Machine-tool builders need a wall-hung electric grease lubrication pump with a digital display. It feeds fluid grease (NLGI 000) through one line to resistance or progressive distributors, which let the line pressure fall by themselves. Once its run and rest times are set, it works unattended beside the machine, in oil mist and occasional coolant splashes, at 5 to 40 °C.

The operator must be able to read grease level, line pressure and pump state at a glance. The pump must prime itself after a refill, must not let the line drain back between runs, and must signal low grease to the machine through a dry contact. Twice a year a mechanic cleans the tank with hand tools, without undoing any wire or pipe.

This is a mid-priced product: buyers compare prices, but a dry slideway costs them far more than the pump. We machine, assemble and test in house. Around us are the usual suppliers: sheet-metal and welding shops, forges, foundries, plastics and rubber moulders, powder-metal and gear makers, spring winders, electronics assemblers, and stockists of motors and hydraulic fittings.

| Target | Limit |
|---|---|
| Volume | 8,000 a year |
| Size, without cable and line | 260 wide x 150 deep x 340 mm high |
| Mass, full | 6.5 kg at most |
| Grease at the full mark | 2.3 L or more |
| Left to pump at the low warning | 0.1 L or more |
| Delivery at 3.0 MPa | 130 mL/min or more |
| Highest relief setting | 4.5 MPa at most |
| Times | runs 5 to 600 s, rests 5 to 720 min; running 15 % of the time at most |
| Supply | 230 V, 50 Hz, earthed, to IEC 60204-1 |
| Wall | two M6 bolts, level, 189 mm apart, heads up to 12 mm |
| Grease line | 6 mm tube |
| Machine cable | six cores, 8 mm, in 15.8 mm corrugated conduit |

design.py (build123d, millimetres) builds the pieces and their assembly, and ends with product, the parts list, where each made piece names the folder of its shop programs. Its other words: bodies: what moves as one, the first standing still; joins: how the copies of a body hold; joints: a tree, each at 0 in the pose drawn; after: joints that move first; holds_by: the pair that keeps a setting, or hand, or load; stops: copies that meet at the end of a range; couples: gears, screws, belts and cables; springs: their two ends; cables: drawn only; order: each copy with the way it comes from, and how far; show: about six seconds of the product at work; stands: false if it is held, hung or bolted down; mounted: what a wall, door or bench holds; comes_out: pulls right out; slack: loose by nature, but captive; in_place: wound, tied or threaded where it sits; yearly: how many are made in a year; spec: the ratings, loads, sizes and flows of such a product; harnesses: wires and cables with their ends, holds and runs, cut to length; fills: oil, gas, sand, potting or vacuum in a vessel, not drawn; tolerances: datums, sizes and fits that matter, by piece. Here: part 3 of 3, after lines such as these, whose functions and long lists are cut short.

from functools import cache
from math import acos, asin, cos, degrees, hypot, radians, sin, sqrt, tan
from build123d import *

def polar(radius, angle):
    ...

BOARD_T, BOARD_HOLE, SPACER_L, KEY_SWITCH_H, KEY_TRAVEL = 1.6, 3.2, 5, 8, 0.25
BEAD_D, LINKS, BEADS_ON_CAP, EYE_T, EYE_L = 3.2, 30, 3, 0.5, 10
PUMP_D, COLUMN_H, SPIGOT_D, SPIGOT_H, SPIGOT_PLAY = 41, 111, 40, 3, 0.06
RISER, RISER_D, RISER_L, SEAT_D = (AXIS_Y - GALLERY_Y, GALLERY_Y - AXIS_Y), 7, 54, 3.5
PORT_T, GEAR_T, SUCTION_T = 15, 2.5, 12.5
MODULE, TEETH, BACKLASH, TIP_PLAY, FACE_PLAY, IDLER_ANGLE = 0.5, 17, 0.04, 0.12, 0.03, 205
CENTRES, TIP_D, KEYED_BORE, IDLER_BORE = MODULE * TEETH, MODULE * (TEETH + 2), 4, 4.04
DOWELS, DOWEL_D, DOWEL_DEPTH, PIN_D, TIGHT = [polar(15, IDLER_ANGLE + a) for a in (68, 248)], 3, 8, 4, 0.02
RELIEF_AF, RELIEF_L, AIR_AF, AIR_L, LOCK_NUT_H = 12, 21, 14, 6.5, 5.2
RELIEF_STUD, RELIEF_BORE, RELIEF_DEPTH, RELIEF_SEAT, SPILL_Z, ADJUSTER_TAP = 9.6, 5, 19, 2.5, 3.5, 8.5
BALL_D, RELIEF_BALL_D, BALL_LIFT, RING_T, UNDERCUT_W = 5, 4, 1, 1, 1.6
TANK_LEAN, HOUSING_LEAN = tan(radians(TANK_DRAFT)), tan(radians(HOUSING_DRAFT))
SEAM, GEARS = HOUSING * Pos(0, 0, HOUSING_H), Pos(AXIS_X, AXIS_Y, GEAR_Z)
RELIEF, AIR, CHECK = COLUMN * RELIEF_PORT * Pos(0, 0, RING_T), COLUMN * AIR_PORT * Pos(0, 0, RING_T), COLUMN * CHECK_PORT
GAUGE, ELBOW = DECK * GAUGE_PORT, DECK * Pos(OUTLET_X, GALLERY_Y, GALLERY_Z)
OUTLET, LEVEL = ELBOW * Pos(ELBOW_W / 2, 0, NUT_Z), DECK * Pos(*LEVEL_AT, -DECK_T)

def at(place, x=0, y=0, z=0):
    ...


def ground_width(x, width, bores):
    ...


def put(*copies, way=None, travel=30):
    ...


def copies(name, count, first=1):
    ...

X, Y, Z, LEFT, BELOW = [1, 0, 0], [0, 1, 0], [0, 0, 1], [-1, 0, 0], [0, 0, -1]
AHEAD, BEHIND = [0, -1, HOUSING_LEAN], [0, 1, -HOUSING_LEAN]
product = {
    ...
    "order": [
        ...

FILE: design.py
        put("Level switch-1", way=BELOW), put("Thin nut-1", "Earth tag-1", way=Z), put("Spring washer-1", way=Z), put("Earth screw-1", way=Z),
        {"group": "motor", "steps": [
            put("Motor stator-1", "Motor rotor-1", "Motor grommet-1"), put("Coupling-1", way=BELOW), put("Set screw-1", way=[*polar(1, IDLER_ANGLE), 0])]},  # with threadlocker
        put("@motor", way=Z, travel=70), put(*copies("Spring washer", 4, 2), way=Z, travel=90), put(*copies("Motor screw", 4), way=Z, travel=90), put("Tie mount-1", way=Z), put("Mount screw-1", way=Z),
        put("Gauge stem-1", "Gauge case-1", "Gauge bung-1", "Gauge dial-1", "Gauge window-1", "Gauge pointer-1", way=Z), put("Outlet elbow-1", "Outlet sleeve-1", "Outlet nut-1", way=X),  # with thread sealant
        {"group": "display", "steps": [
            put("Display board-1"), *[put(f"Display-{k}", f"LED digits-{k}", way=AHEAD) for k in (1, 2)], *[put(f"Key switch-{k}", f"Key button-{k}", way=AHEAD) for k in (1, 2, 3, 4)]]},
        {"group": "head", "steps": [
            put("Housing-1"), put(*copies("Panel screw", 4), way=AHEAD), {"put": copies("Spacer", 4), "path": [[0, 14, -14 * HOUSING_LEAN], [0, 0, -100]]},  # each with a drop of epoxy, which does not attack ABS, so that the screws stay fixed studs
            {"put": ["@display"], "path": [[0, 20, -20 * HOUSING_LEAN], [0, 0, -100]]}, {"put": copies("Board nut", 4), "path": [[0, 10, -10 * HOUSING_LEAN], [0, 0, -100]]},
            put("Pane-1", way=AHEAD), put("Overlay-1", way=AHEAD), put("Conduit gland-1", "Rating label-1", "Hazard label-1", way=[-1, 0, HOUSING_LEAN]),
            {"put": ["Gland nut-1"], "path": [[7.5, 0, -7.5 * HOUSING_LEAN], [0, 0, -100]]}, put("Cable clip-1", way=Z), put("Clip screw-1", way=Z, travel=40),
            put("Power board-1", way=Z), put(*copies("Tapping screw", 4), way=Z)]},
        put("@head", way=Z, travel=90), put(*copies("Housing screw", 3), way=Z),
        {"group": "tank", "steps": [put("Tank-1"), put(*copies("Insert", 4), way=Z), put("Grease label-1", "Inspection label-1", way=[0, -1, 0])]},
        put("@tank", way=BELOW, travel=160), put(*copies("Tank screw", 3), "Washer-1", "Cap gasket-1", way=Z, travel=15), put("Washer-2", way=Z),
        put("Filler cap-1", way=Z, travel=12), put(*copies("Chain eye", 2), way=Z),
        {"put": copies("Chain bead", LINKS - 1), "in_place": "threaded"},  # the chain is bought whole, with its eyes on
        put("Tank screw-4", "Cap screw-1", way=Z),  # the cap's screw stops 0.2 short, so that the eye swivels
        put("Cover-1", way=Z), put(*copies("Cover screw", 2), way=Z),
    ],
    "show": [
        {"move": {"cap": 720, "swivel": -720}, "seconds": 0.9}, {"move": {"cap": 0, "swivel": 0}, "seconds": 0.9}, {"light": True, "seconds": 0.3},
        {"move": {"reset key": KEY_TRAVEL}, "seconds": 0.2}, {"move": {"reset key": 0}, "seconds": 0.2},
        {"move": {"motor": 360, "air": BALL_LIFT}, "seconds": 0.5, "steady": True},
        {"move": {"motor": 1080, "check": BALL_LIFT, "pointer": 68}, "seconds": 1, "steady": True},
        {"move": {"motor": 1800, "relief": BALL_LIFT, "pointer": 92}, "seconds": 1, "steady": True},
        {"move": {"relief": 0, "check": 0, "air": 0}, "seconds": 0.3},
        {"move": {"pointer": 0}, "seconds": 1},  # the line empties through its resistance or progressive distributors, which need no unloading valve
    ],
    "fills": [{"in": "Tank-1", "of": "grease", "litres": 2.6}],  # NLGI 000
    "mounted": ["Deck-1"],
    "stands": False,
    "tolerances": {
        "Gear plate": ground_width(PUMP_D / 2 - 1, GEAR_T, DOWELS),
        **{gear: ground_width(CENTRES / 2 - 1, GEAR_T - FACE_PLAY, [(0, 0)]) for gear in ("Drive gear", "Idler gear")}},
    "spec": {
        "size": [228, 132, 301], "volts": 230, "watts": 80, "grams": 5600,  # with its grease
        "mates": [
            ["Outlet nut-1", "compression fitting for 6 mm tube", at(OUTLET), Z], ["Conduit gland-1", "corrugated conduit 15.8"], ["Deck-1", "wall bolts 189 apart"],
            ["Deck-1", "G1/8 port", at(GAUGE), Z], ["Deck-1", "G1/8 port", at(ELBOW), X]],
        "loads": [*[{"in": part, "bar": 40} for part in ("Column-1", "Gear plate-1", "Delivery tube-1")], {"joint": "motor", "newton_metres": 0.14}],
        "flows": [
            {"of": "grease", "bar": 30, "in": at(GEARS, *RISER, GEAR_T / 2), "out": at(OUTLET, z=6), "open": {"check": BALL_LIFT, "air": BALL_LIFT}, "shut": {"check": 0, "air": BALL_LIFT}, "bore": 2},
            {"of": "grease", "bar": 35, "in": at(GEARS, *RISER, GEAR_T / 2), "out": at(RELIEF, y=RELIEF_AF / 2 - 1, z=SPILL_Z), "open": {"relief": BALL_LIFT, "air": BALL_LIFT}, "shut": {"relief": 0, "air": BALL_LIFT}, "bore": 2},
            {"of": "air", "bar": 0.01, "in": at(GEARS, *RISER, GEAR_T / 2), "out": at(AIR, z=AIR_L - 1), "open": {"air": 0}, "shut": {"air": BALL_LIFT}, "bore": 1},
        ],
    },
}
